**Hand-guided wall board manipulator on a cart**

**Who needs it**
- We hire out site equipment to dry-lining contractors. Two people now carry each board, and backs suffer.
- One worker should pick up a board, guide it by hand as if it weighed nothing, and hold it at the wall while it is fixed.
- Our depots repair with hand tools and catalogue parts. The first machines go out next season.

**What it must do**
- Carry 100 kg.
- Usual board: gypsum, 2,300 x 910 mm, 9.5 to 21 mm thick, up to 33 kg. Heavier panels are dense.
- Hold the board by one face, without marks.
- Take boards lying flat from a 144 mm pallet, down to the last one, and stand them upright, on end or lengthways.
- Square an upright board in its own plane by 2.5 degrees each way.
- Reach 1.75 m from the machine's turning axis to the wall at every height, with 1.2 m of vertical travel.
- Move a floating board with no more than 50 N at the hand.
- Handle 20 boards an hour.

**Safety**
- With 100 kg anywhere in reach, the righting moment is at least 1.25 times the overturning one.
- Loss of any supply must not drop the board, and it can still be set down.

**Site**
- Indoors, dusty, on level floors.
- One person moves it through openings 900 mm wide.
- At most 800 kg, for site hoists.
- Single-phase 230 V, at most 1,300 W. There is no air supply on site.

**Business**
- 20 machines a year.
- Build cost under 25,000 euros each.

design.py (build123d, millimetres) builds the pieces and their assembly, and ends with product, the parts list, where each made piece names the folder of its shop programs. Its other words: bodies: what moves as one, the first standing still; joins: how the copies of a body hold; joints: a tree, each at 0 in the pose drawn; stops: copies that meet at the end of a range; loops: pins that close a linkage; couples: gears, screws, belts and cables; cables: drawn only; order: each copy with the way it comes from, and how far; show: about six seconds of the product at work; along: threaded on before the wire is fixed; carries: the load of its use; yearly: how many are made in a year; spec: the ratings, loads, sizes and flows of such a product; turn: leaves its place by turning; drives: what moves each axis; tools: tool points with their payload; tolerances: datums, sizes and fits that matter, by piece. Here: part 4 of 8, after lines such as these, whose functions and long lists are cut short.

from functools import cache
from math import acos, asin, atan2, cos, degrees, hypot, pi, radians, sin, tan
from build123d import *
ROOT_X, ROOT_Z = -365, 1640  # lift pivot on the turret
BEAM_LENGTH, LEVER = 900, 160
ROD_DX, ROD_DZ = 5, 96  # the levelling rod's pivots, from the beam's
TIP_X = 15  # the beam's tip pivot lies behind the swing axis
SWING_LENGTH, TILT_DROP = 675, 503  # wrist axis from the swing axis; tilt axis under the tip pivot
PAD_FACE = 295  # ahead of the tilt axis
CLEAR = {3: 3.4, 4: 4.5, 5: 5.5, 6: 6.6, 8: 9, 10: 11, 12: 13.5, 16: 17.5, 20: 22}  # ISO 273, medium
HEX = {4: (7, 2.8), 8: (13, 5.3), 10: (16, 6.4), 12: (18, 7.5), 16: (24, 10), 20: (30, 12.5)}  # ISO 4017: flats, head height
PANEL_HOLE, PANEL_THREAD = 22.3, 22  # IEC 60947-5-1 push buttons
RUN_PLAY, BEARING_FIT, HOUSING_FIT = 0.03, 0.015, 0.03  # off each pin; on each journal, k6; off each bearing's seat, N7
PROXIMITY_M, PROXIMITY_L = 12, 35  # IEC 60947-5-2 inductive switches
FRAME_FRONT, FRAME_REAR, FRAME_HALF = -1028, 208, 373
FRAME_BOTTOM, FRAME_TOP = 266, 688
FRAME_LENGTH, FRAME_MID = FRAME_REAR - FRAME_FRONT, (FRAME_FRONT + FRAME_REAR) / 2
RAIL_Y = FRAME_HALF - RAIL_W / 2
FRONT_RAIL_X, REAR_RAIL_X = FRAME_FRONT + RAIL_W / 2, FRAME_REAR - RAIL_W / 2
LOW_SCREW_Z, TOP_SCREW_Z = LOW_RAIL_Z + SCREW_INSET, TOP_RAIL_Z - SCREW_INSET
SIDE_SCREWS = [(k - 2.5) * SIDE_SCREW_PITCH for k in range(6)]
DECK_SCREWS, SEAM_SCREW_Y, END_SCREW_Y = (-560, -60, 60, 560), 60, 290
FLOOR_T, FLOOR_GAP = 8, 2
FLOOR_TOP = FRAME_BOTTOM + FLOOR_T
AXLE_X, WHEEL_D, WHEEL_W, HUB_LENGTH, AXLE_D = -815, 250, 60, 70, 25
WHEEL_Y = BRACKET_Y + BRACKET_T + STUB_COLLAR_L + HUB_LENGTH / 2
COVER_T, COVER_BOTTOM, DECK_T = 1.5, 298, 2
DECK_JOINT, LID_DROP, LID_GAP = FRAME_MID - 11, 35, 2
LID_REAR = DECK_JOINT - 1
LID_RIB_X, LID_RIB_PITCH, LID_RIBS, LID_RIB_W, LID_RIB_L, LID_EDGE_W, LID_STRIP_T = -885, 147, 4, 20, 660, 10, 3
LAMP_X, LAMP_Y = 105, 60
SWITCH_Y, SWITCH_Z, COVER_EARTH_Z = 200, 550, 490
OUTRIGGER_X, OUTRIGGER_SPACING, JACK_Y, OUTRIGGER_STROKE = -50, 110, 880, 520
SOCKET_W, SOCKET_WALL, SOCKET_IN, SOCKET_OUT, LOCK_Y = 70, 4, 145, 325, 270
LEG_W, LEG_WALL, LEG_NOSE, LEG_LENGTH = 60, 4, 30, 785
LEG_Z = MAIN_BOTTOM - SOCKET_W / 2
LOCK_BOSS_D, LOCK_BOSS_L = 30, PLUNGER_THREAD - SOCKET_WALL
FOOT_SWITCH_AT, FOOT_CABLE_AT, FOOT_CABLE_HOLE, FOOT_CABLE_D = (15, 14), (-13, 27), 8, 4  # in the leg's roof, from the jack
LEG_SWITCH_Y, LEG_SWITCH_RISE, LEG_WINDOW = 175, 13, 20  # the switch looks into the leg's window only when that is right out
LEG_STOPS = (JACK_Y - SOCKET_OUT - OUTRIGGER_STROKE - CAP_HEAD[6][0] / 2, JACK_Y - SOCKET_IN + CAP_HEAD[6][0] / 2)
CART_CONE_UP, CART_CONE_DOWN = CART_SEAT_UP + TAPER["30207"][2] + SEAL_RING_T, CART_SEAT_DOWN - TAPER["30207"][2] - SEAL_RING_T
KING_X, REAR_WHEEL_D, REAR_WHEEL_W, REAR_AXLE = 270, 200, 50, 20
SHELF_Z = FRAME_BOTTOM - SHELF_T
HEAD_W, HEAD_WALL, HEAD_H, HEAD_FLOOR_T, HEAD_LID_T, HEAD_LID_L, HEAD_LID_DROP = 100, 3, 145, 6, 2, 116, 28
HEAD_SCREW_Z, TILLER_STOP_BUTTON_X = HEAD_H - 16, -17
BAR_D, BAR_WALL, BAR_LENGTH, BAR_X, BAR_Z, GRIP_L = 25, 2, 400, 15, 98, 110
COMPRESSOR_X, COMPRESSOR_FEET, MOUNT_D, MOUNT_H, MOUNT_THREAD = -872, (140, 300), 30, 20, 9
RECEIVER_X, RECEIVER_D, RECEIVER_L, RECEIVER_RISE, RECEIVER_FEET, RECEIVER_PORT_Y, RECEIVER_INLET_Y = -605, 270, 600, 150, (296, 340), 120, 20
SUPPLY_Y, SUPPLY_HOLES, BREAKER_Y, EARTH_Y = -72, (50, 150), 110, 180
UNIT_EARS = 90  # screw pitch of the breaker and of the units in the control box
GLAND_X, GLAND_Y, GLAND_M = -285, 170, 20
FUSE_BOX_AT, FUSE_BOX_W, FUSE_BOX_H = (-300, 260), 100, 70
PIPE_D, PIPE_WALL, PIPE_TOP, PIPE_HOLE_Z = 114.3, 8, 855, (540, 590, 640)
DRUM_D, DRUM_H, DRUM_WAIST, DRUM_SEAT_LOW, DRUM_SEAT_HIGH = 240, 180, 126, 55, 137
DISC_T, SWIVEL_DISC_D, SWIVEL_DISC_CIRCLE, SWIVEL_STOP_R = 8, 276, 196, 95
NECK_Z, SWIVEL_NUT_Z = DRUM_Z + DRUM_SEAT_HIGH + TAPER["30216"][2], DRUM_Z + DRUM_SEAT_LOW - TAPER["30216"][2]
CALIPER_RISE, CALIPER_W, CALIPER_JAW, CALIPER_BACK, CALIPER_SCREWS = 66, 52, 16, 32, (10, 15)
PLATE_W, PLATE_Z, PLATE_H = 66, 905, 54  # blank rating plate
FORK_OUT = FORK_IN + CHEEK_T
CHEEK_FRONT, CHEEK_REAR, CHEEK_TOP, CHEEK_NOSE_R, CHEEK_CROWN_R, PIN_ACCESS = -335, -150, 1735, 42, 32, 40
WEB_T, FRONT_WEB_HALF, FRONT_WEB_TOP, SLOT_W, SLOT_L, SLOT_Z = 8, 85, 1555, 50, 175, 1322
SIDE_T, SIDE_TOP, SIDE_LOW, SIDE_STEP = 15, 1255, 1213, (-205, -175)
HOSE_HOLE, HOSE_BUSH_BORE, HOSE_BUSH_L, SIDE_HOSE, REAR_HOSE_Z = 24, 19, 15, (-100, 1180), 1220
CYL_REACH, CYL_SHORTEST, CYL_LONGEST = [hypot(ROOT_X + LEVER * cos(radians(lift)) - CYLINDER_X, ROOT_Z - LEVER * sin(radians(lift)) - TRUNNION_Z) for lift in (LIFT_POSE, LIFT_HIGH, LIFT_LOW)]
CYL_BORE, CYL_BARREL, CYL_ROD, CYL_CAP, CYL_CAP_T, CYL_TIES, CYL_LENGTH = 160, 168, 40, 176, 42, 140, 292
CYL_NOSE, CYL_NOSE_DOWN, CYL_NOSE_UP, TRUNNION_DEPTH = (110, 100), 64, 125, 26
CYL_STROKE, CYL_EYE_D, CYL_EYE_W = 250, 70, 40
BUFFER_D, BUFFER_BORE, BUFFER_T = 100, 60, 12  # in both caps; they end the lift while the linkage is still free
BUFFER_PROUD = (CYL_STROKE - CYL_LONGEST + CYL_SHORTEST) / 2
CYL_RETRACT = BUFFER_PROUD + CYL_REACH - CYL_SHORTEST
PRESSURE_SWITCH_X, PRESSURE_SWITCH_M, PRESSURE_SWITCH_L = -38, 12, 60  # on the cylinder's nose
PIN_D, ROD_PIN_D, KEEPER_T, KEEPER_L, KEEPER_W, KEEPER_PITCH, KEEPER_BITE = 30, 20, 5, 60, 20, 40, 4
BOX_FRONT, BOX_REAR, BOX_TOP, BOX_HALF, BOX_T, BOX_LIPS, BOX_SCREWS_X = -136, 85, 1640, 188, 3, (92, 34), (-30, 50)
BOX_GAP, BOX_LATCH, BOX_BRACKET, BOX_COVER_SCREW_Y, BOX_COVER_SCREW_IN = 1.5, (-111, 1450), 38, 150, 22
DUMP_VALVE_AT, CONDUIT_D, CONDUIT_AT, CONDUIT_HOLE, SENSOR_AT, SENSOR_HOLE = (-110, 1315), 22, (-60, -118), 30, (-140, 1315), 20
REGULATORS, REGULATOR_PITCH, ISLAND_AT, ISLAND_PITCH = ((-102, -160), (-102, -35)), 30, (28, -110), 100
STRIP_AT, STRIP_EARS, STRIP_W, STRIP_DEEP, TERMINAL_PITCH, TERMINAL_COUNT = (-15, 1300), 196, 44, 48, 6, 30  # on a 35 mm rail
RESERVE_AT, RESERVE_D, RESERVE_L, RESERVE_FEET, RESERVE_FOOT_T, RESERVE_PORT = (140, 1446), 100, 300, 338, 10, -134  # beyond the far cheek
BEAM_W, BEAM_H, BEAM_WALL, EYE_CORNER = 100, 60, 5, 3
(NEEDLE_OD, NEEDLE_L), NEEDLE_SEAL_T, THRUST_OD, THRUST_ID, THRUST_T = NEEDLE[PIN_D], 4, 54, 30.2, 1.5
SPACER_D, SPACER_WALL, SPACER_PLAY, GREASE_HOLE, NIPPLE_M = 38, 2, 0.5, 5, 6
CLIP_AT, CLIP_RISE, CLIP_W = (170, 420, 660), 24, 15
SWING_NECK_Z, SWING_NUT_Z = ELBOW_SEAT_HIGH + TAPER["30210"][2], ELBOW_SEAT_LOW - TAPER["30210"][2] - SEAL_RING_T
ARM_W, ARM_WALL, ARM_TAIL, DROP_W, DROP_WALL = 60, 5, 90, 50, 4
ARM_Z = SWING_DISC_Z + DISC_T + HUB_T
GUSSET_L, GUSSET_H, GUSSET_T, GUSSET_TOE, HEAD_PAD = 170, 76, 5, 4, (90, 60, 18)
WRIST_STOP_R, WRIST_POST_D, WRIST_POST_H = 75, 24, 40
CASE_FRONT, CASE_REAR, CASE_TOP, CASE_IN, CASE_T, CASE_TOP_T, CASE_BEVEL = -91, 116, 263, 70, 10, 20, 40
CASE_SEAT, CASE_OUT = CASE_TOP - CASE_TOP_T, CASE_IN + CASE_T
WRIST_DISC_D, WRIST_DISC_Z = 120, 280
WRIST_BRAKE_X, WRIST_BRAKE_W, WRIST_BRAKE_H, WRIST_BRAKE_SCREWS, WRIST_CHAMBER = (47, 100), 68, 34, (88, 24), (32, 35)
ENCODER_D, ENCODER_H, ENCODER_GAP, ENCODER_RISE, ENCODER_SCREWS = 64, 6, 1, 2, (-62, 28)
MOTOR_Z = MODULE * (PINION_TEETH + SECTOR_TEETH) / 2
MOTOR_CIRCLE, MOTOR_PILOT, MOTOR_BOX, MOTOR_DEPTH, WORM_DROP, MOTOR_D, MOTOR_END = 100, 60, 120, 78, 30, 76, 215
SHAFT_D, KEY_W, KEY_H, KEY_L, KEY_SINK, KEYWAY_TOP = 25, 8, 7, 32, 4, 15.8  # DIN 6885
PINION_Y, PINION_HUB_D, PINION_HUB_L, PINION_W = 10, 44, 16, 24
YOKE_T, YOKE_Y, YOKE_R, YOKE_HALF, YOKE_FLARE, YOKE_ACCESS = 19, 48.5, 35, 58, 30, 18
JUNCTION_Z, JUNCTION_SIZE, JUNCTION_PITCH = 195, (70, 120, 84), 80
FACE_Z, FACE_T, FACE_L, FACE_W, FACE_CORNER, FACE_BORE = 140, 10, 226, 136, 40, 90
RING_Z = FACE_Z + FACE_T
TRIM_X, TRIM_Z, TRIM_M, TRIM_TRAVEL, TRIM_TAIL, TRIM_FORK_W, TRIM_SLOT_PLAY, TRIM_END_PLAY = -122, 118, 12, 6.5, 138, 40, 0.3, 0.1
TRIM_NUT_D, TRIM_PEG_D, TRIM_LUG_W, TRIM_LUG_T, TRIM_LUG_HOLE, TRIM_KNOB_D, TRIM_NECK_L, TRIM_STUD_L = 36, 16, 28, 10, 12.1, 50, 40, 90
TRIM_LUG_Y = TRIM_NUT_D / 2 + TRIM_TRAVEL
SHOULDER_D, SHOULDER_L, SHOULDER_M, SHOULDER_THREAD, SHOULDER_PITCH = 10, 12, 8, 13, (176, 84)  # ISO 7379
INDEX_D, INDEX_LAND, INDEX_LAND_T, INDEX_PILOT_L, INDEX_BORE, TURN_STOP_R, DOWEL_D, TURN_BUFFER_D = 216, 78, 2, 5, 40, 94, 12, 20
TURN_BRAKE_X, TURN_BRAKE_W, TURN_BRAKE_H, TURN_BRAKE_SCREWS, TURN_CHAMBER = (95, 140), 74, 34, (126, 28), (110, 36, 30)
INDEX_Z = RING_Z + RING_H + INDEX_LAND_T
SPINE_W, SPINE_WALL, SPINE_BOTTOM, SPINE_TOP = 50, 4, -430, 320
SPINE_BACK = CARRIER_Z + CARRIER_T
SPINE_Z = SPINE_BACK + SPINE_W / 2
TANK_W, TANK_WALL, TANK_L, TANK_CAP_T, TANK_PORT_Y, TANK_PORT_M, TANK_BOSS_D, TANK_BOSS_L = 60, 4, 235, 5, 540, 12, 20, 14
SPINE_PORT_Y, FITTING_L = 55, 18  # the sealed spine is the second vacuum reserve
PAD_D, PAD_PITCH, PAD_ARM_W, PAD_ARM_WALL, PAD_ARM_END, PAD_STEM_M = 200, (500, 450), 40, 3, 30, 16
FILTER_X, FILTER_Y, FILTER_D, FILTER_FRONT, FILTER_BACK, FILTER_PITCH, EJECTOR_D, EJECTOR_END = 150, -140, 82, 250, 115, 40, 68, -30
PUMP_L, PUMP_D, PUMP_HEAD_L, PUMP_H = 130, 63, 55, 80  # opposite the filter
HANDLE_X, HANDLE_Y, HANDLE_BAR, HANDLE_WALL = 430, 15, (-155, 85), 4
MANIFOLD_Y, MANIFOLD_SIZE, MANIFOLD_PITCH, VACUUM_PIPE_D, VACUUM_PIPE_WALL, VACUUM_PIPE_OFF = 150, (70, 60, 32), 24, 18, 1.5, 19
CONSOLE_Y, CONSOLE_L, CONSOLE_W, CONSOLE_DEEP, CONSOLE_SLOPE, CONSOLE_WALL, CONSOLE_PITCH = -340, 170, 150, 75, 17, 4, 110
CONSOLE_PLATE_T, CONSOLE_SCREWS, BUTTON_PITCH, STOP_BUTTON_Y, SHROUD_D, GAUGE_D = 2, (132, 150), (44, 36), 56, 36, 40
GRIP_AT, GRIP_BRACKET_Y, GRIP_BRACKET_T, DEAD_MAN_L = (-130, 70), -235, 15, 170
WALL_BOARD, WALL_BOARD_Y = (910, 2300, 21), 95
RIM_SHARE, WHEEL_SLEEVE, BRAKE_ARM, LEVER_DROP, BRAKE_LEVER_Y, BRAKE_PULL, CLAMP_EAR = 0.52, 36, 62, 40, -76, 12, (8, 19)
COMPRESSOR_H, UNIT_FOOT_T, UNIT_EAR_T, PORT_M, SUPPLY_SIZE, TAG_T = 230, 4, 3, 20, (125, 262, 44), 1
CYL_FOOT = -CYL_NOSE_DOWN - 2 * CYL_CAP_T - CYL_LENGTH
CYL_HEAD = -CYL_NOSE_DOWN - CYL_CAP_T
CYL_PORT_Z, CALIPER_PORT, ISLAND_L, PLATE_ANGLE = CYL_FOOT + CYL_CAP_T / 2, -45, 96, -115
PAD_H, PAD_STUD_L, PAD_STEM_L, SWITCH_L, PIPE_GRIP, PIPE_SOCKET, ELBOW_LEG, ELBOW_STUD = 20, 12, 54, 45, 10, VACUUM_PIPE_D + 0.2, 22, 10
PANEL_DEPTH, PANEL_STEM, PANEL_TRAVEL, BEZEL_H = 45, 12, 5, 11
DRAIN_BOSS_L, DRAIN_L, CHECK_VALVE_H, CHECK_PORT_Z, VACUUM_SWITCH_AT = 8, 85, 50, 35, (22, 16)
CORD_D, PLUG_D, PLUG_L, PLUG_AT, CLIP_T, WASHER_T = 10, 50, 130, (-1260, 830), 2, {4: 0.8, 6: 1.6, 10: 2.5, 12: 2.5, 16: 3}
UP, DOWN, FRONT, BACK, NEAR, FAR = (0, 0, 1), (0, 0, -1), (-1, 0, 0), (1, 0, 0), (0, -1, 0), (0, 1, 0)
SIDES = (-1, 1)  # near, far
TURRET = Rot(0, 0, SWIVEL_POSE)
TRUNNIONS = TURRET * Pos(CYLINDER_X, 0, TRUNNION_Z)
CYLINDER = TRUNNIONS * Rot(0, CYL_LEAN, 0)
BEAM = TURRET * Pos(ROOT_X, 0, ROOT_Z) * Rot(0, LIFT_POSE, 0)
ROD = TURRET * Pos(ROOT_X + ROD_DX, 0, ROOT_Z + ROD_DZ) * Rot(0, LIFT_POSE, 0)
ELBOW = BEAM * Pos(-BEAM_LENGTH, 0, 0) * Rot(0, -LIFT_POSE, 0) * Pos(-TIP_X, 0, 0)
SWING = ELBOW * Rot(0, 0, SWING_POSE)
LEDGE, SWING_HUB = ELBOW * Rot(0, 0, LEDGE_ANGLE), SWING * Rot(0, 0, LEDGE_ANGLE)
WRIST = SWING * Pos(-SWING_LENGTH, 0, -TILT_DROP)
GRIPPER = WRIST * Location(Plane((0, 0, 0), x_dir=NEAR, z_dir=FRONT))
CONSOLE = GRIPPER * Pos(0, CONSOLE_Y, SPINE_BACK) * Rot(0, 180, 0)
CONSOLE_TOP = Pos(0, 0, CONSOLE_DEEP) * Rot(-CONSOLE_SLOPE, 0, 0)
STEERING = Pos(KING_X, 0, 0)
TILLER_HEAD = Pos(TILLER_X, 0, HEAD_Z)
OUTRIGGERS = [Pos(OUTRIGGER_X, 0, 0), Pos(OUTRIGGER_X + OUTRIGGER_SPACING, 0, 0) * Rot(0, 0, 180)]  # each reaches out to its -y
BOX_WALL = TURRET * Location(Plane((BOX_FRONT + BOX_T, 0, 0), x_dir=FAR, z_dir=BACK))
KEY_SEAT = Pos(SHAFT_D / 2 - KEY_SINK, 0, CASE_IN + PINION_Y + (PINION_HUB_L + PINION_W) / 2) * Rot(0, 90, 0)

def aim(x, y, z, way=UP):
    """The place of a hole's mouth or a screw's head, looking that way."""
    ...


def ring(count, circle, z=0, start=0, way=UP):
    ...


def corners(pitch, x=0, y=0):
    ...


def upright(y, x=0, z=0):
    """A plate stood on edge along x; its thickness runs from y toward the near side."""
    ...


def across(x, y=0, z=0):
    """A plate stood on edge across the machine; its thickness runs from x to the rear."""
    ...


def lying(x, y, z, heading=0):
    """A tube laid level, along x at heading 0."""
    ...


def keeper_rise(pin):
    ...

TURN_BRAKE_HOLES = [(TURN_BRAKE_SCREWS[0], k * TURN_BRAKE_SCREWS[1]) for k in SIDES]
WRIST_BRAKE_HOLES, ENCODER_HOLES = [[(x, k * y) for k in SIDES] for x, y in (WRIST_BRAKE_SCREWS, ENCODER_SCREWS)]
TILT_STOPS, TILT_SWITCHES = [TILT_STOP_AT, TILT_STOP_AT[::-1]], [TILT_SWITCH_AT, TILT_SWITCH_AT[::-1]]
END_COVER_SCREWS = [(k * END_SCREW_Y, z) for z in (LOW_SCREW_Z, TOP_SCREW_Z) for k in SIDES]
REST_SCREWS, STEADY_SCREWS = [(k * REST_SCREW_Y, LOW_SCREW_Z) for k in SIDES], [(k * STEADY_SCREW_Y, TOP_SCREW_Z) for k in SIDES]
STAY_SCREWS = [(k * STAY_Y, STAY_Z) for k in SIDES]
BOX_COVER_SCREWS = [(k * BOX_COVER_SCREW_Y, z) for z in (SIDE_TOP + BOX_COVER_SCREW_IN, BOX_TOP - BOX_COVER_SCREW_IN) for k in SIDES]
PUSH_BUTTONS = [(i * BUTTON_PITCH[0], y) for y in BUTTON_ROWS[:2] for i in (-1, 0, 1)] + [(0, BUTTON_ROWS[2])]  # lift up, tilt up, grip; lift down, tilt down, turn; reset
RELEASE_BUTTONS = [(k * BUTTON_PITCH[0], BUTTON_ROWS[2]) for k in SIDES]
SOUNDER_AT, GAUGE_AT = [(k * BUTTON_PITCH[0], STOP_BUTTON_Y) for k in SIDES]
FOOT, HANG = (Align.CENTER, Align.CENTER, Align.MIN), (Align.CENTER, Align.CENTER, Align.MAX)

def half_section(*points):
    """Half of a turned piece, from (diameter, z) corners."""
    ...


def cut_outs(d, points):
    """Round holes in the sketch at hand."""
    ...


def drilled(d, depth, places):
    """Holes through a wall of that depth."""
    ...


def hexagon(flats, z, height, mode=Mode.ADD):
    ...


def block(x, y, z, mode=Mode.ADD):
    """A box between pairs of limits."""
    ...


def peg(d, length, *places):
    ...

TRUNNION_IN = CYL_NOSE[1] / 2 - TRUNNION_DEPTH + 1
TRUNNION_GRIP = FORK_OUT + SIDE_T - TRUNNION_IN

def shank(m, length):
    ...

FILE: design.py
# ================================================================ air
@cache
def make_rubber_mount():
    with BuildPart() as mount:
        revolve(half_section(*shank(8, FLOOR_T), (MOUNT_D, 0), (MOUNT_D - 4, MOUNT_H / 2), (MOUNT_D, MOUNT_H), (8, MOUNT_H), (8, MOUNT_H - MOUNT_THREAD), (0, MOUNT_H - MOUNT_THREAD)), Axis.Z)
    return mount.part


@cache
def make_compressor():
    """A motor along y, with a finned cylinder at each end."""
    axis = 80
    with BuildPart() as compressor:
        with BuildSketch():
            RectangleRounded(COMPRESSOR_FEET[0] + 30, COMPRESSOR_FEET[1] + 30, 10)
            cut_outs(CLEAR[8], corners(COMPRESSOR_FEET))
        extrude(amount=UNIT_FOOT_T)
        block((-45, 45), (-110, 110), (0, axis))
        with Locations((0, 0, axis)):
            Cylinder(66, 260, rotation=(90, 0, 0))
        with GridLocations(0, 170, 1, 2):
            Cylinder(36, COMPRESSOR_H - 30, align=FOOT)
            with Locations(*[(0, 0, COMPRESSOR_H - 70 + 10 * k) for k in range(4)]):
                Box(92, 88, 4)
        block((-44, 44), (-130, 130), (COMPRESSOR_H - 30, COMPRESSOR_H))
    return compressor.part


@cache
def make_air_receiver():
    top = RECEIVER_RISE + RECEIVER_D / 2
    with BuildPart() as receiver:
        with Locations((0, 0, RECEIVER_RISE)):
            Cylinder(RECEIVER_D / 2, RECEIVER_L, rotation=(90, 0, 0))
        fillet(receiver.edges().filter_by(GeomType.CIRCLE), 70)
        with GridLocations(0, RECEIVER_FEET[1], 1, 2):
            Box(RECEIVER_FEET[0] + 26, 40, UNIT_FOOT_T, align=FOOT)
            Box(180, 6, 70, align=FOOT)
        peg(36, 20, *[(0, y, top - 10) for y in (RECEIVER_PORT_Y, RECEIVER_INLET_Y, -RECEIVER_PORT_Y)])
        peg(36, DRAIN_BOSS_L + 3, (0, 0, RECEIVER_RISE - RECEIVER_D / 2 - DRAIN_BOSS_L))
        block((-35, 35), (-RECEIVER_PORT_Y - 45, 45 - RECEIVER_PORT_Y), (top + 10, top + 75))  # pressure switch with its unloader, and safety valve
        with Locations((0, 0, RECEIVER_RISE)):
            Cylinder(RECEIVER_D / 2 - 3, RECEIVER_L - 140, rotation=(90, 0, 0), mode=Mode.SUBTRACT)
        drilled(CLEAR[8], UNIT_FOOT_T, [aim(x, y, UNIT_FOOT_T) for x, y in corners(RECEIVER_FEET)])
        drilled(PORT_M, 30, [aim(0, RECEIVER_PORT_Y, top + 10), aim(0, RECEIVER_INLET_Y, top + 10), aim(0, 0, RECEIVER_RISE - RECEIVER_D / 2 - DRAIN_BOSS_L, DOWN)])
    return receiver.part


@cache
def make_check_valve():
    """The compressor's line comes from -x, and the unloader's leaves to -y."""
    with BuildPart() as valve:
        revolve(half_section(*shank(PORT_M, 10), (26, 0), (26, CHECK_VALVE_H - 8), (0, CHECK_VALVE_H - 8)), Axis.Z)
        hexagon(24, CHECK_VALVE_H - 8, 8)
        peg(16, 25, aim(0, 0, CHECK_PORT_Z - 4, FRONT))
        peg(10, 22, aim(0, 0, CHECK_PORT_Z, NEAR))
    return valve.part


@cache
def make_air_reserve():
    """Its foot lies on z = 0; the ports reach through the wall."""
    with BuildPart() as reserve:
        with Locations((0, 0, RESERVE_FOOT_T + RESERVE_D / 2 - 2)):
            Cylinder(RESERVE_D / 2, RESERVE_L, rotation=(90, 0, 0))
        fillet(reserve.edges().filter_by(GeomType.CIRCLE), 12)
        Box(30, RESERVE_FEET + 24, RESERVE_FOOT_T, align=FOOT)
        Box(30, RESERVE_L, UNIT_EAR_T, align=FOOT, mode=Mode.SUBTRACT)  # clear of the screw heads on the wall
        peg(CONDUIT_HOLE - 4, 20 + UNIT_EAR_T, aim(0, RESERVE_PORT, UNIT_EAR_T, DOWN))
        drilled(6, RESERVE_FOOT_T, [aim(0, k * RESERVE_FEET / 2, 0, DOWN) for k in SIDES])
    return reserve.part


@cache
def make_drain_valve():
    """A float lets the water out; the thread points to -z."""
    with BuildPart() as valve:
        revolve(half_section(*shank(PORT_M, 10), (24, 0), (24, 30), (38, 32), (38, DRAIN_L - 22), (12, DRAIN_L - 10), (12, DRAIN_L), (0, DRAIN_L)), Axis.Z)
        hexagon(24, 20, 10)
    return valve.part


@cache
def make_filter_regulator():
    with BuildPart() as regulator:
        revolve(half_section(*shank(PORT_M, 10), (30, 0), (30, 12), (44, 12), (44, 75), (34, 78), (34, 100), (0, 100)), Axis.Z)
        block((-26, 26), (-26, 26), (16, 56))
        peg(40, 20, aim(0, 26, 36, FAR))  # gauge
    return regulator.part

@cache
def make_lift_cylinder():
    """About its trunnions; the nose holds the rod lock, the pilot check valve, and the sensors of stroke and pressure."""
    with BuildPart() as cylinder:
        with BuildSketch(Plane.XY.offset(-CYL_NOSE_DOWN)):
            RectangleRounded(*CYL_NOSE, 10)
        extrude(amount=CYL_NOSE_DOWN + CYL_NOSE_UP)
        with BuildSketch(Plane.XY.offset(CYL_HEAD), Plane.XY.offset(CYL_FOOT)):
            RectangleRounded(CYL_CAP, CYL_CAP, 14)
        extrude(amount=CYL_CAP_T)
        peg(CYL_BARREL, CYL_LENGTH, (0, 0, CYL_HEAD - CYL_LENGTH))
        peg(16, CYL_HEAD - CYL_FOOT + 24, *[(x, y, CYL_FOOT - 24) for x, y in corners((CYL_TIES, CYL_TIES))])
        with BuildSketch(Plane.XY.offset(CYL_FOOT)):
            with GridLocations(CYL_TIES, CYL_TIES, 2, 2):
                RegularPolygon(12, 6, major_radius=False)
        extrude(amount=-16)
        peg(28, 30, aim(0, -CYL_CAP / 2, CYL_PORT_Z, NEAR))  # port; a hollow tie rod leads the air to the rod side, and the foot end breathes
        drilled(CYL_BORE, CYL_LENGTH, [aim(0, 0, CYL_HEAD)])
        drilled(BUFFER_D, BUFFER_T - BUFFER_PROUD, [aim(0, 0, CYL_HEAD, DOWN), aim(0, 0, CYL_HEAD - CYL_LENGTH)])
        drilled(PRESSURE_SWITCH_M, 14, [aim(PRESSURE_SWITCH_X, 0, CYL_NOSE_UP)])  # on the barrel's side of the check valve
        drilled(CYL_ROD + 0.1, CYL_NOSE_UP - CYL_HEAD, [aim(0, 0, CYL_NOSE_UP)])
        drilled(PIN_D, TRUNNION_DEPTH, [aim(0, k * CYL_NOSE[1] / 2, 0, (0, k, 0)) for k in SIDES])
    return cylinder.part


@cache
def make_lift_piston():
    foot, eye = CYL_FOOT + CYL_CAP_T + CYL_RETRACT, CYL_REACH
    crown = foot + CYL_LENGTH - CYL_STROKE
    with BuildPart() as piston:
        revolve(half_section((0, foot), (CYL_BORE - 0.2, foot), (CYL_BORE - 0.2, crown), (CYL_ROD, crown), (CYL_ROD, eye - 70), (CYL_ROD - 4, eye - 70), (CYL_ROD - 4, eye - 25), (0, eye - 25)), Axis.Z)
        hexagon(55, eye - 88, 18)
        with Locations((0, 0, eye)):
            Cylinder(CYL_EYE_D / 2, CYL_EYE_W, rotation=(90, 0, 0))
            Cylinder((NEEDLE_OD - HOUSING_FIT) / 2, CYL_EYE_W, rotation=(90, 0, 0), mode=Mode.SUBTRACT)
        block((-CYL_EYE_D, CYL_EYE_D), (-CYL_EYE_W, CYL_EYE_W), (eye + CYL_EYE_D / 2 - 1, eye + CYL_EYE_D), Mode.SUBTRACT)  # the grease nipple's seat
        drilled(NIPPLE_M, CYL_EYE_D / 2, [aim(0, 0, eye + CYL_EYE_D / 2)])
    return piston.part


@cache
def make_pressure_switch():
    with BuildPart() as switch:
        revolve(half_section(*shank(PRESSURE_SWITCH_M, 10), (23, 0), (23, PRESSURE_SWITCH_L - 14), (10, PRESSURE_SWITCH_L), (0, PRESSURE_SWITCH_L)), Axis.Z)
        hexagon(24, 0, 14)
    return switch.part


@cache
def make_brake_caliper():
    """About the disc's rim; +x points away from the disc. Springs shut it, air opens it."""
    with BuildPart() as caliper:
        with BuildSketch(Plane.XY.offset(-CALIPER_RISE)):
            with Locations(((CALIPER_BACK - CALIPER_JAW) / 2, 0)):
                RectangleRounded(CALIPER_BACK + CALIPER_JAW, CALIPER_W, 8)
        extrude(amount=CALIPER_RISE + 16)
        block((-CALIPER_JAW, 3), (-CALIPER_W, CALIPER_W), (-DISC_T / 2 - 3, DISC_T / 2 + 3), Mode.SUBTRACT)
        for k in SIDES:
            block((1 - CALIPER_JAW, -2), (-18, 18), (k * DISC_T / 2, k * (DISC_T / 2 + 3)))  # linings
        peg(12, 14, aim(CALIPER_BACK, 0, CALIPER_PORT, BACK))
        drilled(8, 18, [aim(CALIPER_SCREWS[0], k * CALIPER_SCREWS[1], -CALIPER_RISE, DOWN) for k in SIDES])
    return caliper.part


@cache
def make_wrist_brake():
    """It stands on the housing's top, with its spring chamber to the rear. Springs shut it through a wedge, air opens it."""
    (jaw, back), low = WRIST_BRAKE_X, WRIST_DISC_Z - CASE_TOP
    with BuildPart() as brake:
        with BuildSketch():
            with Locations((jaw, 0)):
                RectangleRounded(back - jaw, WRIST_BRAKE_W, 6, align=(Align.MIN, Align.CENTER))
        extrude(amount=WRIST_BRAKE_H)
        block((jaw, WRIST_DISC_D / 2 + 3), (-WRIST_BRAKE_W, WRIST_BRAKE_W), (low - 3, low + DISC_T + 3), Mode.SUBTRACT)
        for z in ((low - 3, low), (low + DISC_T, low + DISC_T + 3)):
            block((jaw + 1, WRIST_DISC_D / 2 - 2), (-18, 18), z)  # linings
        peg(*WRIST_CHAMBER, aim(back, 0, WRIST_BRAKE_H / 2, BACK))
        drilled(CLEAR[8], WRIST_BRAKE_H, [aim(x, y, WRIST_BRAKE_H) for x, y in WRIST_BRAKE_HOLES])
    return brake.part


@cache
def make_turn_brake():
    """It stands on the face plate, with its spring chamber behind that. Springs shut it, air opens it."""
    (jaw, back), (chamber_x, chamber_d, chamber_l), low = TURN_BRAKE_X, TURN_CHAMBER, INDEX_Z - RING_Z
    with BuildPart() as brake:
        with BuildSketch():
            with Locations((jaw, 0)):
                RectangleRounded(back - jaw, TURN_BRAKE_W, 6, align=(Align.MIN, Align.CENTER))
        extrude(amount=TURN_BRAKE_H)
        block((jaw, INDEX_D / 2 + 3), (-TURN_BRAKE_W, TURN_BRAKE_W), (low - 3, low + DISC_T + 3), Mode.SUBTRACT)
        for z in ((low - 3, low), (low + DISC_T, low + DISC_T + 3)):
            block((jaw + 1, INDEX_D / 2 - 2), (-18, 18), z)  # linings
        peg(chamber_d, chamber_l, aim(chamber_x, 0, 0, DOWN))
        drilled(8, 18, [aim(x, y, 0, DOWN) for x, y in TURN_BRAKE_HOLES])
    return brake.part


@cache
def make_balance_regulator():
    with BuildPart() as regulator:
        revolve(half_section((0, 40), (48, 40), (48, 58), (26, 80), (12, 80), (12, 90), (32, 90), (32, 108), (0, 108)), Axis.Z)
        Box(50, 50, 44, align=FOOT)
        peg(40, 16, aim(0, -25, 26, NEAR))  # gauge
        drilled(6, 12, [aim(0, k * REGULATOR_PITCH / 2, 0, DOWN) for k in SIDES])
    return regulator.part


@cache
def make_valve_island():
    with BuildPart() as island:
        Box(70, ISLAND_PITCH + 20, 26, align=FOOT)
        with Locations((0, 0, 26)), GridLocations(0, 19, 1, 6):
            Box(ISLAND_L, 17, 34, align=FOOT)
        drilled(6, 12, [aim(0, k * ISLAND_PITCH / 2, 0, DOWN) for k in SIDES])
    return island.part


@cache
def make_suction_pad():
    """The lip lies at z = 0."""
    with BuildPart() as pad:
        revolve(half_section((PAD_D, 0), (PAD_D, -3), (PAD_D - 24, -14), (PAD_D - 24, -PAD_H), (0, -PAD_H), (0, -6), (PAD_D - 36, -6), (PAD_D - 12, 0)), Axis.Z)
        drilled(PAD_STEM_M, PAD_H, [aim(0, 0, 0)])
    return pad.part


@cache
def make_pad_stem():
    """Ball joint, spring and hollow stem; it shares its origin with the pad."""
    seat = SPINE_Z + PAD_ARM_W / 2 - PAD_FACE
    with BuildPart() as stem:
        revolve(half_section((0, PAD_STUD_L - PAD_H), (PAD_STEM_M, PAD_STUD_L - PAD_H), (PAD_STEM_M, -PAD_H), (44, -PAD_H), (44, -PAD_H - 16), (34, -PAD_H - 22), (14, -PAD_H - 22), (14, seat + 8), (PAD_STEM_M, seat + 8), (PAD_STEM_M, seat - PAD_STEM_L),
                             (10, seat - PAD_STEM_L), (10, seat - PAD_STEM_L - 8), (0, seat - PAD_STEM_L - 8)), Axis.Z)
        hexagon(HEX[PAD_STEM_M][0], seat, 8)
    return stem.part


@cache
def make_vacuum_filter():
    """Its axis is z; the foot stands on the pad arm."""
    foot = (PAD_ARM_W - PAD_PITCH[1]) / 2 - FILTER_Y
    with BuildPart() as bowl:
        revolve(half_section((0, FILTER_FRONT), (FILTER_D - 16, FILTER_FRONT), (FILTER_D, FILTER_FRONT - 8), (FILTER_D, FILTER_BACK + 4), (FILTER_D - 8, FILTER_BACK), (0, FILTER_BACK)), Axis.Z)
        block((-FILTER_PITCH / 2 - 8, FILTER_PITCH / 2 + 8), (foot, 0), (SPINE_Z - 14, SPINE_Z + 14))
        drilled(6, 14, [aim(k * FILTER_PITCH / 2, foot, SPINE_Z, NEAR) for k in SIDES])
        drilled(PORT_M, 14, [aim(0, 0, FILTER_BACK, DOWN)])
    return bowl.part


@cache
def make_ejector():
    """With its valves and silencer; the thread points to -z."""
    length = FILTER_BACK - EJECTOR_END
    with BuildPart() as ejector:
        revolve(half_section(*shank(PORT_M, 12), (34, 0), (34, 14), (EJECTOR_D, 18), (EJECTOR_D, length - 45), (EJECTOR_D - 10, length - 45), (EJECTOR_D - 10, length), (0, length)), Axis.Z)
    return ejector.part


@cache
def make_vacuum_pump():
    """Its foot stands on the pad arm at y = 0; the head, with filter and valves, lies at -x."""
    head = PUMP_HEAD_L - PUMP_L / 2
    with BuildPart() as pump:
        block((-PUMP_L / 2, head), (6, PUMP_H), (-30, 30))
        fillet(pump.edges().filter_by(Axis.X), 8)
        peg(PUMP_D, PUMP_L - PUMP_HEAD_L, aim(head, 8 + PUMP_D / 2, 0, BACK))
        block((-FILTER_PITCH / 2 - 8, FILTER_PITCH / 2 + 8), (0, 18), (-14, 14))
        drilled(6, 14, [aim(k * FILTER_PITCH / 2, 0, 0, NEAR) for k in SIDES])
    return pump.part


@cache
def make_vacuum_manifold():
    """Its back lies on the spine; each circuit's vacuum switch stands on top."""
    w, h, deep = MANIFOLD_SIZE
    with BuildPart() as manifold:
        block((-w / 2, w / 2), (-h / 2, h / 2), (0, deep))
        peg(16, SWITCH_L, *[(k * VACUUM_SWITCH_AT[0], VACUUM_SWITCH_AT[1], deep) for k in SIDES])
        drilled(CLEAR[6], deep, [aim(k * MANIFOLD_PITCH / 2, 0, deep) for k in SIDES])
        drilled(PIPE_SOCKET, PIPE_GRIP, [aim(0, h / 2, VACUUM_PIPE_OFF, FAR)])
    return manifold.part


@cache
def make_tank_elbow():
    """Its seat lies at z = 0; the pipe leaves toward -y."""
    rise = VACUUM_PIPE_OFF - (TANK_W - SPINE_W) / 2
    with BuildPart() as elbow:
        revolve(half_section(*shank(TANK_PORT_M, ELBOW_STUD), (22, 0), (22, rise + 8), (14, rise + 13), (0, rise + 13)), Axis.Z)
        peg(24, ELBOW_LEG, aim(0, 0, rise, NEAR))
        drilled(PIPE_SOCKET, PIPE_GRIP, [aim(0, -ELBOW_LEG, rise, NEAR)])
    return elbow.part


@cache
def make_spine_fitting():
    with BuildPart() as fitting:
        revolve(half_section(*shank(TANK_PORT_M, ELBOW_STUD), (16, 0), (16, FITTING_L), (0, FITTING_L)), Axis.Z)
        hexagon(17, 0, 10)
    return fitting.part


# ================================================================ electrics
@cache
def make_tilt_gear_motor():
    """About its output shaft; z points into the housing, from the flange."""
    with BuildPart() as motor:
        with BuildSketch():
            RectangleRounded(MOTOR_BOX, MOTOR_BOX, 16)
        extrude(amount=MOTOR_DEPTH)
        Cylinder(MOTOR_PILOT / 2 - RUN_PLAY, CASE_T, align=HANG)
        peg(MOTOR_D, MOTOR_END - MOTOR_BOX / 4, aim(MOTOR_BOX / 4, WORM_DROP, MOTOR_DEPTH / 2, BACK))
        drilled(8, 18, ring(6, MOTOR_CIRCLE, 0, 30, DOWN))
        drilled(SHAFT_D + 0.1, MOTOR_DEPTH - 8, [aim(0, 0, MOTOR_DEPTH)])
    return motor.part


@cache
def make_tilt_motor_shaft():
    start = CASE_IN + PINION_Y
    with BuildPart() as shaft:
        peg(SHAFT_D, start + PINION_HUB_L + PINION_W - 9, (0, 0, 9))
        with BuildSketch(Plane(KEY_SEAT)):
            SlotOverall(KEY_L, KEY_W)
        extrude(amount=KEY_H, mode=Mode.SUBTRACT)
    return shaft.part


@cache
def make_junction_box():
    """Its back lies at z = 0."""
    deep, w, h = JUNCTION_SIZE
    with BuildPart() as box:
        with BuildSketch():
            RectangleRounded(w, h, 8)
        extrude(amount=deep)
        fillet(box.edges().group_by(Axis.Z)[-1], 4)
        with BuildSketch(Plane.XY.offset(deep - 16)):
            RectangleRounded(w, h, 8)
            RectangleRounded(w - 2, h - 2, 7, mode=Mode.SUBTRACT)
        extrude(amount=1, mode=Mode.SUBTRACT)  # the lid's seam
        drilled(5, 10, [aim(k * JUNCTION_PITCH / 2, 0, 0, DOWN) for k in SIDES])
    return box.part


@cache
def make_encoder_head():
    """It lies on the housing's top, ahead of the neck, and reads the ring under the brake's disc."""
    (x, y), height = ENCODER_SCREWS, ENCODER_RISE + ENCODER_H
    with BuildPart() as head:
        with BuildSketch():
            with Locations((x - 6, 0)):
                RectangleRounded(22, 2 * y + 12, 3, align=(Align.MIN, Align.CENTER))
                Rectangle(6 - x - ENCODER_D / 2 - ENCODER_GAP, 16, align=(Align.MIN, Align.CENTER))
            cut_outs(WRIST_POST_D + 2, [(-WRIST_STOP_R, 0)])
            cut_outs(CLEAR[4], ENCODER_HOLES)
        extrude(amount=height)
    return head.part


@cache
def make_proximity_switch():
    """Its face lies at z = 0."""
    with BuildPart() as switch:
        Cylinder(PROXIMITY_M / 2, PROXIMITY_L, align=FOOT)
        chamfer(switch.edges().filter_by(GeomType.CIRCLE), 0.5)
    return switch.part


@cache
def make_switch_nut():
    with BuildPart() as nut:
        hexagon(17, 0, 4)
        Hole(PROXIMITY_M / 2)
    return nut.part


@cache
def make_panel_body(shroud=False):
    """One-piece 22 mm body, with its terminals behind the panel; a shroud stands higher than the cap."""
    top = BEZEL_H + PANEL_TRAVEL + 10
    bezel = [(SHROUD_D, 0), (SHROUD_D, top), (SHROUD_D - 4, top), (SHROUD_D - 8, BEZEL_H)] if shroud else [(29.5, 0), (29.5, BEZEL_H - 2), (27, BEZEL_H)]
    with BuildPart() as body:
        revolve(half_section((0, -PANEL_DEPTH), (PANEL_THREAD - 2, -PANEL_DEPTH), (PANEL_THREAD - 2, -14), (PANEL_THREAD, -13), (PANEL_THREAD, 0), *bezel,
                             (PANEL_STEM + 0.2, BEZEL_H), (PANEL_STEM + 0.2, -PANEL_TRAVEL), (0, -PANEL_TRAVEL)), Axis.Z)
    return body.part


@cache
def make_gauge_dial():
    face = BEZEL_H + 12
    with BuildPart() as dial:
        revolve(half_section((0, 0), (PANEL_STEM, 0), (PANEL_STEM, BEZEL_H), (GAUGE_D, BEZEL_H), (GAUGE_D, face + 3), (GAUGE_D - 4, face + 3), (GAUGE_D - 4, face), (0, face)), Axis.Z)
        with Locations((0, 0, face)), PolarLocations(GAUGE_D / 2 - 5, 11, -45, 297):
            Box(4, 0.6, 0.6, mode=Mode.SUBTRACT)
        block((-0.6, 0.6), (-4, GAUGE_D / 2 - 8), (face, face + 1))  # the hand
    return dial.part


@cache
def make_sounder():
    top = BEZEL_H + 10
    with BuildPart() as sounder:
        revolve(half_section((0, -PANEL_DEPTH), (PANEL_THREAD - 2, -PANEL_DEPTH), (PANEL_THREAD - 2, -14), (PANEL_THREAD, -13), (PANEL_THREAD, 0), (29.5, 0), (29.5, top - 2), (26, top), (0, top)), Axis.Z)
        drilled(3, 4, ring(6, 14, top))
    return sounder.part


@cache
def make_panel_head(d, rise, height):
    """A cap, mushroom, lens or knob on its stem."""
    with BuildPart() as head:
        revolve(half_section((0, 0), (PANEL_STEM, 0), (PANEL_STEM, rise), (d, rise), (d, rise + height), (0, rise + height)), Axis.Z)
        fillet(head.edges().group_by(Axis.Z)[-1], min(d / 4, height / 2))
    return head.part


@cache
def make_switch_knob():
    with BuildPart() as knob:
        peg(PANEL_STEM, BEZEL_H + PANEL_TRAVEL + 1, (0, 0, -PANEL_TRAVEL))
        peg(28, 4, (0, 0, BEZEL_H + 0.3))
        with BuildSketch(Plane.XY.offset(BEZEL_H + 4)):
            SlotOverall(40, 8)
        extrude(amount=14)
    return knob.part


@cache
def make_dead_man_grip():
    """It hangs from z = 0; the squeeze bar lies under the rubber."""
    with BuildPart() as grip:
        revolve(half_section((0, 0), (36, 0), (36, -20), (28, -26), (32, -DEAD_MAN_L / 2), (28, -DEAD_MAN_L), (0, -DEAD_MAN_L)), Axis.Z)
        fillet(grip.edges().group_by(Axis.Z)[0], 8)
        drilled(10, 18, [aim(0, 0, 0)])
    return grip.part


@cache
def make_power_supply():
    with BuildPart() as supply:
        Box(*SUPPLY_SIZE, align=FOOT)
        chamfer(supply.edges().filter_by(Axis.Y).group_by(Axis.Z)[-1], 4)
        drilled(4, 4, [aim(x, y, 0, DOWN) for x, y in corners(SUPPLY_HOLES)])
    return supply.part


@cache
def make_wall_unit(w, deep):
    """Breaker, relay, valve or electronic unit: a case with two ears along x."""
    with BuildPart() as unit:
        Box(UNIT_EARS + 12, w, UNIT_EAR_T, align=FOOT)
        Box(UNIT_EARS - 14, w, 0.7 * deep, align=FOOT)
        Box(45, w, deep, align=FOOT)
        drilled(CLEAR[4], UNIT_EAR_T, [aim(k * UNIT_EARS / 2, 0, UNIT_EAR_T) for k in SIDES])
    return unit.part


@cache
def make_terminal_strip():
    """A rail along x, with its row of terminals."""
    with BuildPart() as strip:
        Box(STRIP_EARS + 12, 35, UNIT_EAR_T, align=FOOT)
        Box(TERMINAL_COUNT * TERMINAL_PITCH, STRIP_W, STRIP_DEEP, align=FOOT)
        with Locations((0, 0, STRIP_DEEP)), GridLocations(TERMINAL_PITCH, 0, TERMINAL_COUNT - 1, 1):
            Box(0.6, STRIP_W, 2, mode=Mode.SUBTRACT)
        drilled(CLEAR[4], UNIT_EAR_T, [aim(k * STRIP_EARS / 2, 0, UNIT_EAR_T) for k in SIDES])
    return strip.part


@cache
def make_earth_tag():
    with BuildPart() as tag:
        Cylinder(4.5, TAG_T, align=FOOT)
        block((0, 12), (-2.5, 2.5), (0, TAG_T))
        peg(5, 10, aim(10, 0, 2.5, BACK))
        Hole(2.15)
    return tag.part


@cache
def make_cable_gland():
    with BuildPart() as gland:
        revolve(half_section(*shank(GLAND_M, FLOOR_T), (24, 0), (24, 20), (16, 27), (0, 27)), Axis.Z)
        hexagon(25, 0, 6.5)
        Hole(CORD_D / 2)
    return gland.part


@cache
def make_grommet(hole, bore, panel):
    lip = hole + 4
    with BuildPart() as grommet:
        revolve(half_section((bore, 2), (lip - 2, 2), (lip, 0), (hole, 0), (hole, -panel), (hole + 2, -panel), (hole - 1, -panel - 2), (bore, -panel - 2)), Axis.Z)
    return grommet.part


@cache
def make_hose_bush():
    lip = HOSE_HOLE + 4
    with BuildPart() as bush:
        revolve(half_section((HOSE_BUSH_BORE + 2, 2), (lip, 2), (lip, 0), (HOSE_HOLE, 0), (HOSE_HOLE, 1 - HOSE_BUSH_L), (HOSE_HOLE - 1, -HOSE_BUSH_L), (HOSE_BUSH_BORE, -HOSE_BUSH_L), (HOSE_BUSH_BORE, 1)), Axis.Z)
    return bush.part


@cache
def make_mains_plug():
    """The cord leaves along +z."""
    with BuildPart() as plug:
        revolve(half_section((0, 0), (37, 0), (37, 17), (PLUG_D, 18), (PLUG_D, PLUG_L - 30), (22, PLUG_L - 8), (14, PLUG_L - 8), (14, PLUG_L), (0, PLUG_L)), Axis.Z)
        peg(4.8, 19, *[aim(k * 9.5, 0, 0, DOWN) for k in SIDES])
    return plug.part


@cache
def make_conduit_clip():
    """The screw lies at the origin; the conduit runs along x."""
    middle = CONDUIT_D / 2 + CLIP_T
    with BuildPart() as clip:
        with BuildSketch(Plane.YZ):
            with Locations((-8, 0)):
                Rectangle(CLIP_RISE + 8, CLIP_T, align=Align.MIN)
            with Locations((CLIP_RISE, middle)):
                Circle(middle)
                Circle(CONDUIT_D / 2, mode=Mode.SUBTRACT)
        extrude(amount=CLIP_W / 2, both=True)
        drilled(CLEAR[5], CLIP_T, [aim(0, 0, CLIP_T)])
    return clip.part


# ================================================================ trim and load
@cache
def make_rating_plate():
    """Left blank."""
    with BuildPart() as plate:
        revolve(half_section((DRUM_D, 0), (DRUM_D + 1, 0), (DRUM_D + 1, PLATE_H), (DRUM_D, PLATE_H)), Axis.Z, degrees(2 * PLATE_W / DRUM_D))
    return plate.part


@cache
def make_head_pad():
    with BuildPart() as pad:
        Box(*HEAD_PAD, align=HANG)
        fillet(pad.edges().group_by(Axis.Z)[0], 10)
    return pad.part


@cache
def make_lid_strip(length, width):
    """It runs along x, and is stuck on at z = 0."""
    with BuildPart() as strip:
        Box(length, width, LID_STRIP_T, align=FOOT)
        chamfer(strip.edges().filter_by(Axis.X).group_by(Axis.Z)[-1], 1)
    return strip.part


@cache
def make_wall_board():
    with BuildPart() as board:
        Box(*WALL_BOARD, align=FOOT)
    return board.part


# ================================================================ shared places
def heads(points, z, way=UP):
    return [aim(x, y, z, way) for x, y in points]


def side_heads(points, y, side):
    """Screws through a plate on edge: points are (x, z)."""
    return [aim(x, side * y, z, (0, side, 0)) for x, z in points]


def end_heads(points, x, way):
    """Screws through a plate across the machine: points are (y, z)."""
    return [aim(x, y, z, way) for y, z in points]


def opposed(low, high):
    """Two taper roller bearings back to back: the upper, then the lower."""
    return [Pos(0, 0, high), Pos(0, 0, low) * FLIP]


FLIP = Rot(180, 0, 0)
FRONT_FACE, REAR_FACE = FRAME_FRONT - COVER_T, FRAME_REAR + COVER_T
FRONT_WHEELS = [aim(AXLE_X, k * WHEEL_Y, WHEEL_D / 2, (0, k, 0)) for k in SIDES]
REAR_WHEEL = STEERING * upright(0, 0, REAR_WHEEL_D / 2) * Rot(0, 0, 30)
PLUNGERS = [place * aim(-SOCKET_W / 2 - LOCK_BOSS_L, -LOCK_Y, LEG_Z, FRONT) for place in OUTRIGGERS]
STEERING_SEAT, WRIST_SEAT = STEERING * Pos(0, 0, SHELF_Z), WRIST * Pos(0, 0, CASE_SEAT)
BRAKE_LEVER = TILLER_HEAD * upright(BRAKE_LEVER_Y, BAR_X, BAR_Z)
RECEIVER, COMPRESSOR = Pos(RECEIVER_X, 0, FLOOR_TOP), Pos(COMPRESSOR_X, 0, FLOOR_TOP + MOUNT_H)
RECEIVER_TOP = RECEIVER_RISE + RECEIVER_D / 2 + 10
CHECK_VALVE, FUSE_BOX = RECEIVER * Pos(0, RECEIVER_INLET_Y, RECEIVER_TOP), Pos(*FUSE_BOX_AT, FLOOR_TOP)
LEGS = [place * lying(0, -JACK_Y, LEG_Z, 90) for place in OUTRIGGERS]
LID_EDGES = [Pos((FRONT_FACE + LID_REAR) / 2, k * (FRAME_HALF + COVER_T + LID_GAP + DECK_T), FRAME_TOP - DECK_T - LID_EDGE_W / 2) * Rot(-90 * k, 0, 0) for k in SIDES]
# each pivot of the parallelogram: at the turret, then at the elbow
BEAM_PIVOTS = [TURRET * Pos(ROOT_X, 0, ROOT_Z), ELBOW * Pos(TIP_X, 0, 0)]
ROD_PIVOTS = [pivot * Pos(ROD_DX, 0, ROD_DZ) for pivot in BEAM_PIVOTS]
ROD_EYES = [ROD * upright(0, x) for x in (0, -BEAM_LENGTH)]
PISTON_EYE, PRESSURE_SWITCH = CYLINDER * Pos(0, 0, CYL_REACH), CYLINDER * Pos(PRESSURE_SWITCH_X, 0, CYL_NOSE_UP)
RESERVE = BOX_WALL * Pos(*RESERVE_AT, -BOX_T) * Rot(0, 180, 0)
BEAM_PINS = [pivot * upright(FORK_OUT) for pivot in BEAM_PIVOTS]
ROD_PINS = [pivot * upright(FORK_OUT) * Rot(0, 0, -90) for pivot in ROD_PIVOTS]
TRUNNION_PINS = [TRUNNIONS * Rot(0, 0, angle) * upright(-TRUNNION_IN) for angle in (0, 180)]
KEEPERS = ([pin * Pos(0, keeper_rise(PIN_D), 2 * FORK_OUT) for pin in BEAM_PINS] + [pin * Pos(0, keeper_rise(ROD_PIN_D), 2 * FORK_OUT) for pin in ROD_PINS]
           + [pin * Pos(0, keeper_rise(PIN_D), TRUNNION_GRIP) for pin in TRUNNION_PINS])
CLIPS = [BEAM * upright(-BEAM_W / 2, -s) for s in CLIP_AT]
GUSSET_FRONT, GUSSET_SLOPE = -SWING_LENGTH - DROP_W / 2, degrees(atan2(GUSSET_H - GUSSET_TOE, GUSSET_L - DROP_W))
JUNCTION = WRIST * across(CASE_REAR + DECK_T, 0, JUNCTION_Z)
YOKE_ARMS = [WRIST * Pos(0, k * YOKE_Y, 0) * Rot(-90 * k, 0, 0) for k in SIDES]
BEAM_EYES = [BEAM * upright(0), BEAM * upright(0, -BEAM_LENGTH) * Rot(0, 0, 180)]
# each tab washer's seat, looking out along its thread
DOWNWARD = Rot(0, 180, 0)
CARTRIDGE_NUTS = [STEERING_SEAT * Pos(0, 0, CART_CONE_UP), WRIST_SEAT * Pos(0, 0, CART_CONE_DOWN) * DOWNWARD]
SWIVEL_NUT, SWING_NUT = TURRET * Pos(0, 0, SWIVEL_NUT_Z) * DOWNWARD, SWING_HUB * Pos(0, 0, SWING_NUT_Z) * DOWNWARD
# proximity switches, at the faces of the walls that they are screwed into
LEG_SWITCHES = [place * aim(-SOCKET_W / 2, -LEG_SWITCH_Y, LEG_Z + LEG_SWITCH_RISE, FRONT) for place in OUTRIGGERS]
LIMIT_SWITCHES = [WRIST * place for place in side_heads(TILT_SWITCHES, CASE_OUT, 1)]
FOOT_SWITCHES, FOOT_GROMMETS = [[leg * aim(x, LEG_W / 2, z, FAR) for leg in LEGS] for x, z in (FOOT_SWITCH_AT, FOOT_CABLE_AT)]
SWITCH_FACES = [place * Pos(0, 0, 0.5 - wall) for places, wall in ((LEG_SWITCHES, SOCKET_WALL), (LIMIT_SWITCHES, CASE_T), (FOOT_SWITCHES, LEG_WALL)) for place in places]
HOUSING_TOP = WRIST * Pos(0, 0, CASE_TOP)
TRIM = GRIPPER * Pos(TRIM_X, 0, TRIM_Z)
TRIM_FACES = [TRIM * aim(0, k * (TRIM_LUG_Y + TRIM_LUG_T) + play, 0, (0, k, 0)) for k, play in zip(SIDES, (0, TRIM_END_PLAY))]
SHOULDER_SCREWS = [GRIPPER * place for place in heads(corners(SHOULDER_PITCH), FACE_Z - SHOULDER_L, DOWN)]
DRAIN = RECEIVER * aim(0, 0, RECEIVER_RISE - RECEIVER_D / 2 - DRAIN_BOSS_L, DOWN)
PADS = [GRIPPER * Pos(x, y, PAD_FACE) for x, y in corners(PAD_PITCH)]
SPINE = GRIPPER * Pos(0, 0, SPINE_Z) * Rot(-90, 0, 0)
MANIFOLD = GRIPPER * Pos(0, MANIFOLD_Y, SPINE_BACK) * Rot(0, 180, 0)
EJECTOR = GRIPPER * aim(FILTER_X, FILTER_Y, FILTER_BACK, DOWN)
PUMP = GRIPPER * Pos(-FILTER_X, (PAD_ARM_W - PAD_PITCH[1]) / 2, SPINE_Z)
SPINE_PORT = GRIPPER * aim(-SPINE_W / 2, SPINE_PORT_Y, SPINE_Z, FRONT)

SEALED_NUTS = [place for k in SIDES for place in (MANIFOLD * Pos(k * MANIFOLD_PITCH / 2, 0, 0), CONSOLE * Pos(0, k * CONSOLE_PITCH / 2, 0))]
DEAD_MAN = GRIPPER * aim(GRIP_AT[0], GRIP_BRACKET_Y - GRIP_BRACKET_T, GRIP_AT[1], FAR)
BUTTON_PLATE = CONSOLE * CONSOLE_TOP
# 22 mm parts, at their panels' faces
STOP_BUTTONS = [TILLER_HEAD * Pos(TILLER_STOP_BUTTON_X, 0, HEAD_H + 2 * HEAD_LID_T), BUTTON_PLATE * Pos(0, STOP_BUTTON_Y, CONSOLE_PLATE_T)]
BUTTONS, RELEASES, (SOUNDER, GAUGE) = [[BUTTON_PLATE * Pos(x, y, CONSOLE_PLATE_T) for x, y in points] for points in (PUSH_BUTTONS, RELEASE_BUTTONS, (SOUNDER_AT, GAUGE_AT))]
LAMPS = [Pos(LAMP_X, k * LAMP_Y, FRAME_TOP + DECK_T) for k in SIDES]
MAIN_SWITCH, DUMP_VALVE = aim(REAR_FACE, SWITCH_Y, SWITCH_Z, BACK), TURRET * aim(BOX_REAR, *DUMP_VALVE_AT, BACK)
COVER_EARTH = aim(FRAME_REAR, SWITCH_Y, COVER_EARTH_Z, FRONT)
SWING_BUSHES = [SWING * lying(x, 0, ARM_Z + ARM_W / 2, heading) for x, heading in ((ARM_TAIL, 0), (GUSSET_FRONT, 180))]
PLUG = aim(*PLUG_AT, PLUG_D / 2, NEAR)
GUARD = WRIST * upright(CASE_IN, 0, MOTOR_Z)
LEG_SCREWS = [[place * aim(0, s - JACK_Y, LEG_Z - LEG_W / 2, DOWN) for s in LEG_STOPS] for place in OUTRIGGERS]
PAD_ARMS = [GRIPPER * Pos(0, y, SPINE_Z) * Rot(0, 90 if x > 0 else -90, 0) for x, y in corners(PAD_PITCH)]
HANDLE_ARMS = [GRIPPER * Pos(0, HANDLE_Y, SPINE_Z) * Rot(0, 90 * k, 0) for k in SIDES]
ARM_PLUGS = [arm * Pos(0, 0, PAD_ARM_END + reach) for arms, reach in ((PAD_ARMS, PAD_PITCH[0] / 2), (HANDLE_ARMS, HANDLE_X)) for arm in arms]
HOSE_BUSHES = ([aim(-PIPE_D / 2, 0, z, FRONT) for z in PIPE_HOLE_Z] + [TURRET * side_heads([SIDE_HOSE], FORK_OUT + SIDE_T, k)[0] for k in SIDES]
               + [TURRET * aim(CHEEK_REAR + WEB_T, 0, REAR_HOSE_Z, BACK)])
BOTH = list(enumerate(SIDES, 1))
RIVET_NUTS = [(host, place) for host, places in (  # the copy that each is set in, and its place
    *[(f"{rail} rail-{n}", side_heads([(FRAME_MID + x, z) for x in SIDE_SCREWS], FRAME_HALF, k)) for rail, z in (("Bottom", LOW_SCREW_Z), ("Top", TOP_SCREW_Z)) for n, k in BOTH],
    *[(f"Top rail-{n}", heads([(FRAME_MID + x, k * RAIL_Y) for x in DECK_SCREWS], FRAME_TOP)) for n, k in BOTH],
    *[(f"Top cross rail-{n}", heads([(x, k * SEAM_SCREW_Y) for k in SIDES], FRAME_TOP)) for n, x in ((2, FRAME_MID), (3, REAR_RAIL_X))],
    *[(f"Top cross rail-{n}", end_heads(END_COVER_SCREWS[2:] + STEADY_SCREWS, x, way)) for n, x, way in ((1, FRAME_FRONT, FRONT), (3, FRAME_REAR, BACK))],
    *[(f"Bottom cross rail-{n}", end_heads(END_COVER_SCREWS[:2] + REST_SCREWS, x, way)) for n, x, way in ((1, FRAME_FRONT, FRONT), (2, FRAME_REAR, BACK))],
    *[(f"Frame post-{n}", end_heads([screw], FRAME_FRONT, FRONT)) for n, screw in enumerate(STAY_SCREWS, 7)],
    *[(f"Outrigger leg-{n}", places) for n, places in enumerate(LEG_SCREWS, 1)],
    ("Tiller head-1", [TILLER_HEAD * aim(-BAR_X, k * HEAD_W / 2, HEAD_SCREW_Z, (0, k, 0)) for k in SIDES]),
    ("Control box-1", [TURRET * place for place in end_heads(BOX_COVER_SCREWS, BOX_REAR, BACK)]),
    *[(f"Box bracket-{n}", [TURRET * place for place in side_heads([BOX_LATCH], BOX_HALF + BOX_GAP, k)]) for n, k in BOTH]) for place in places]
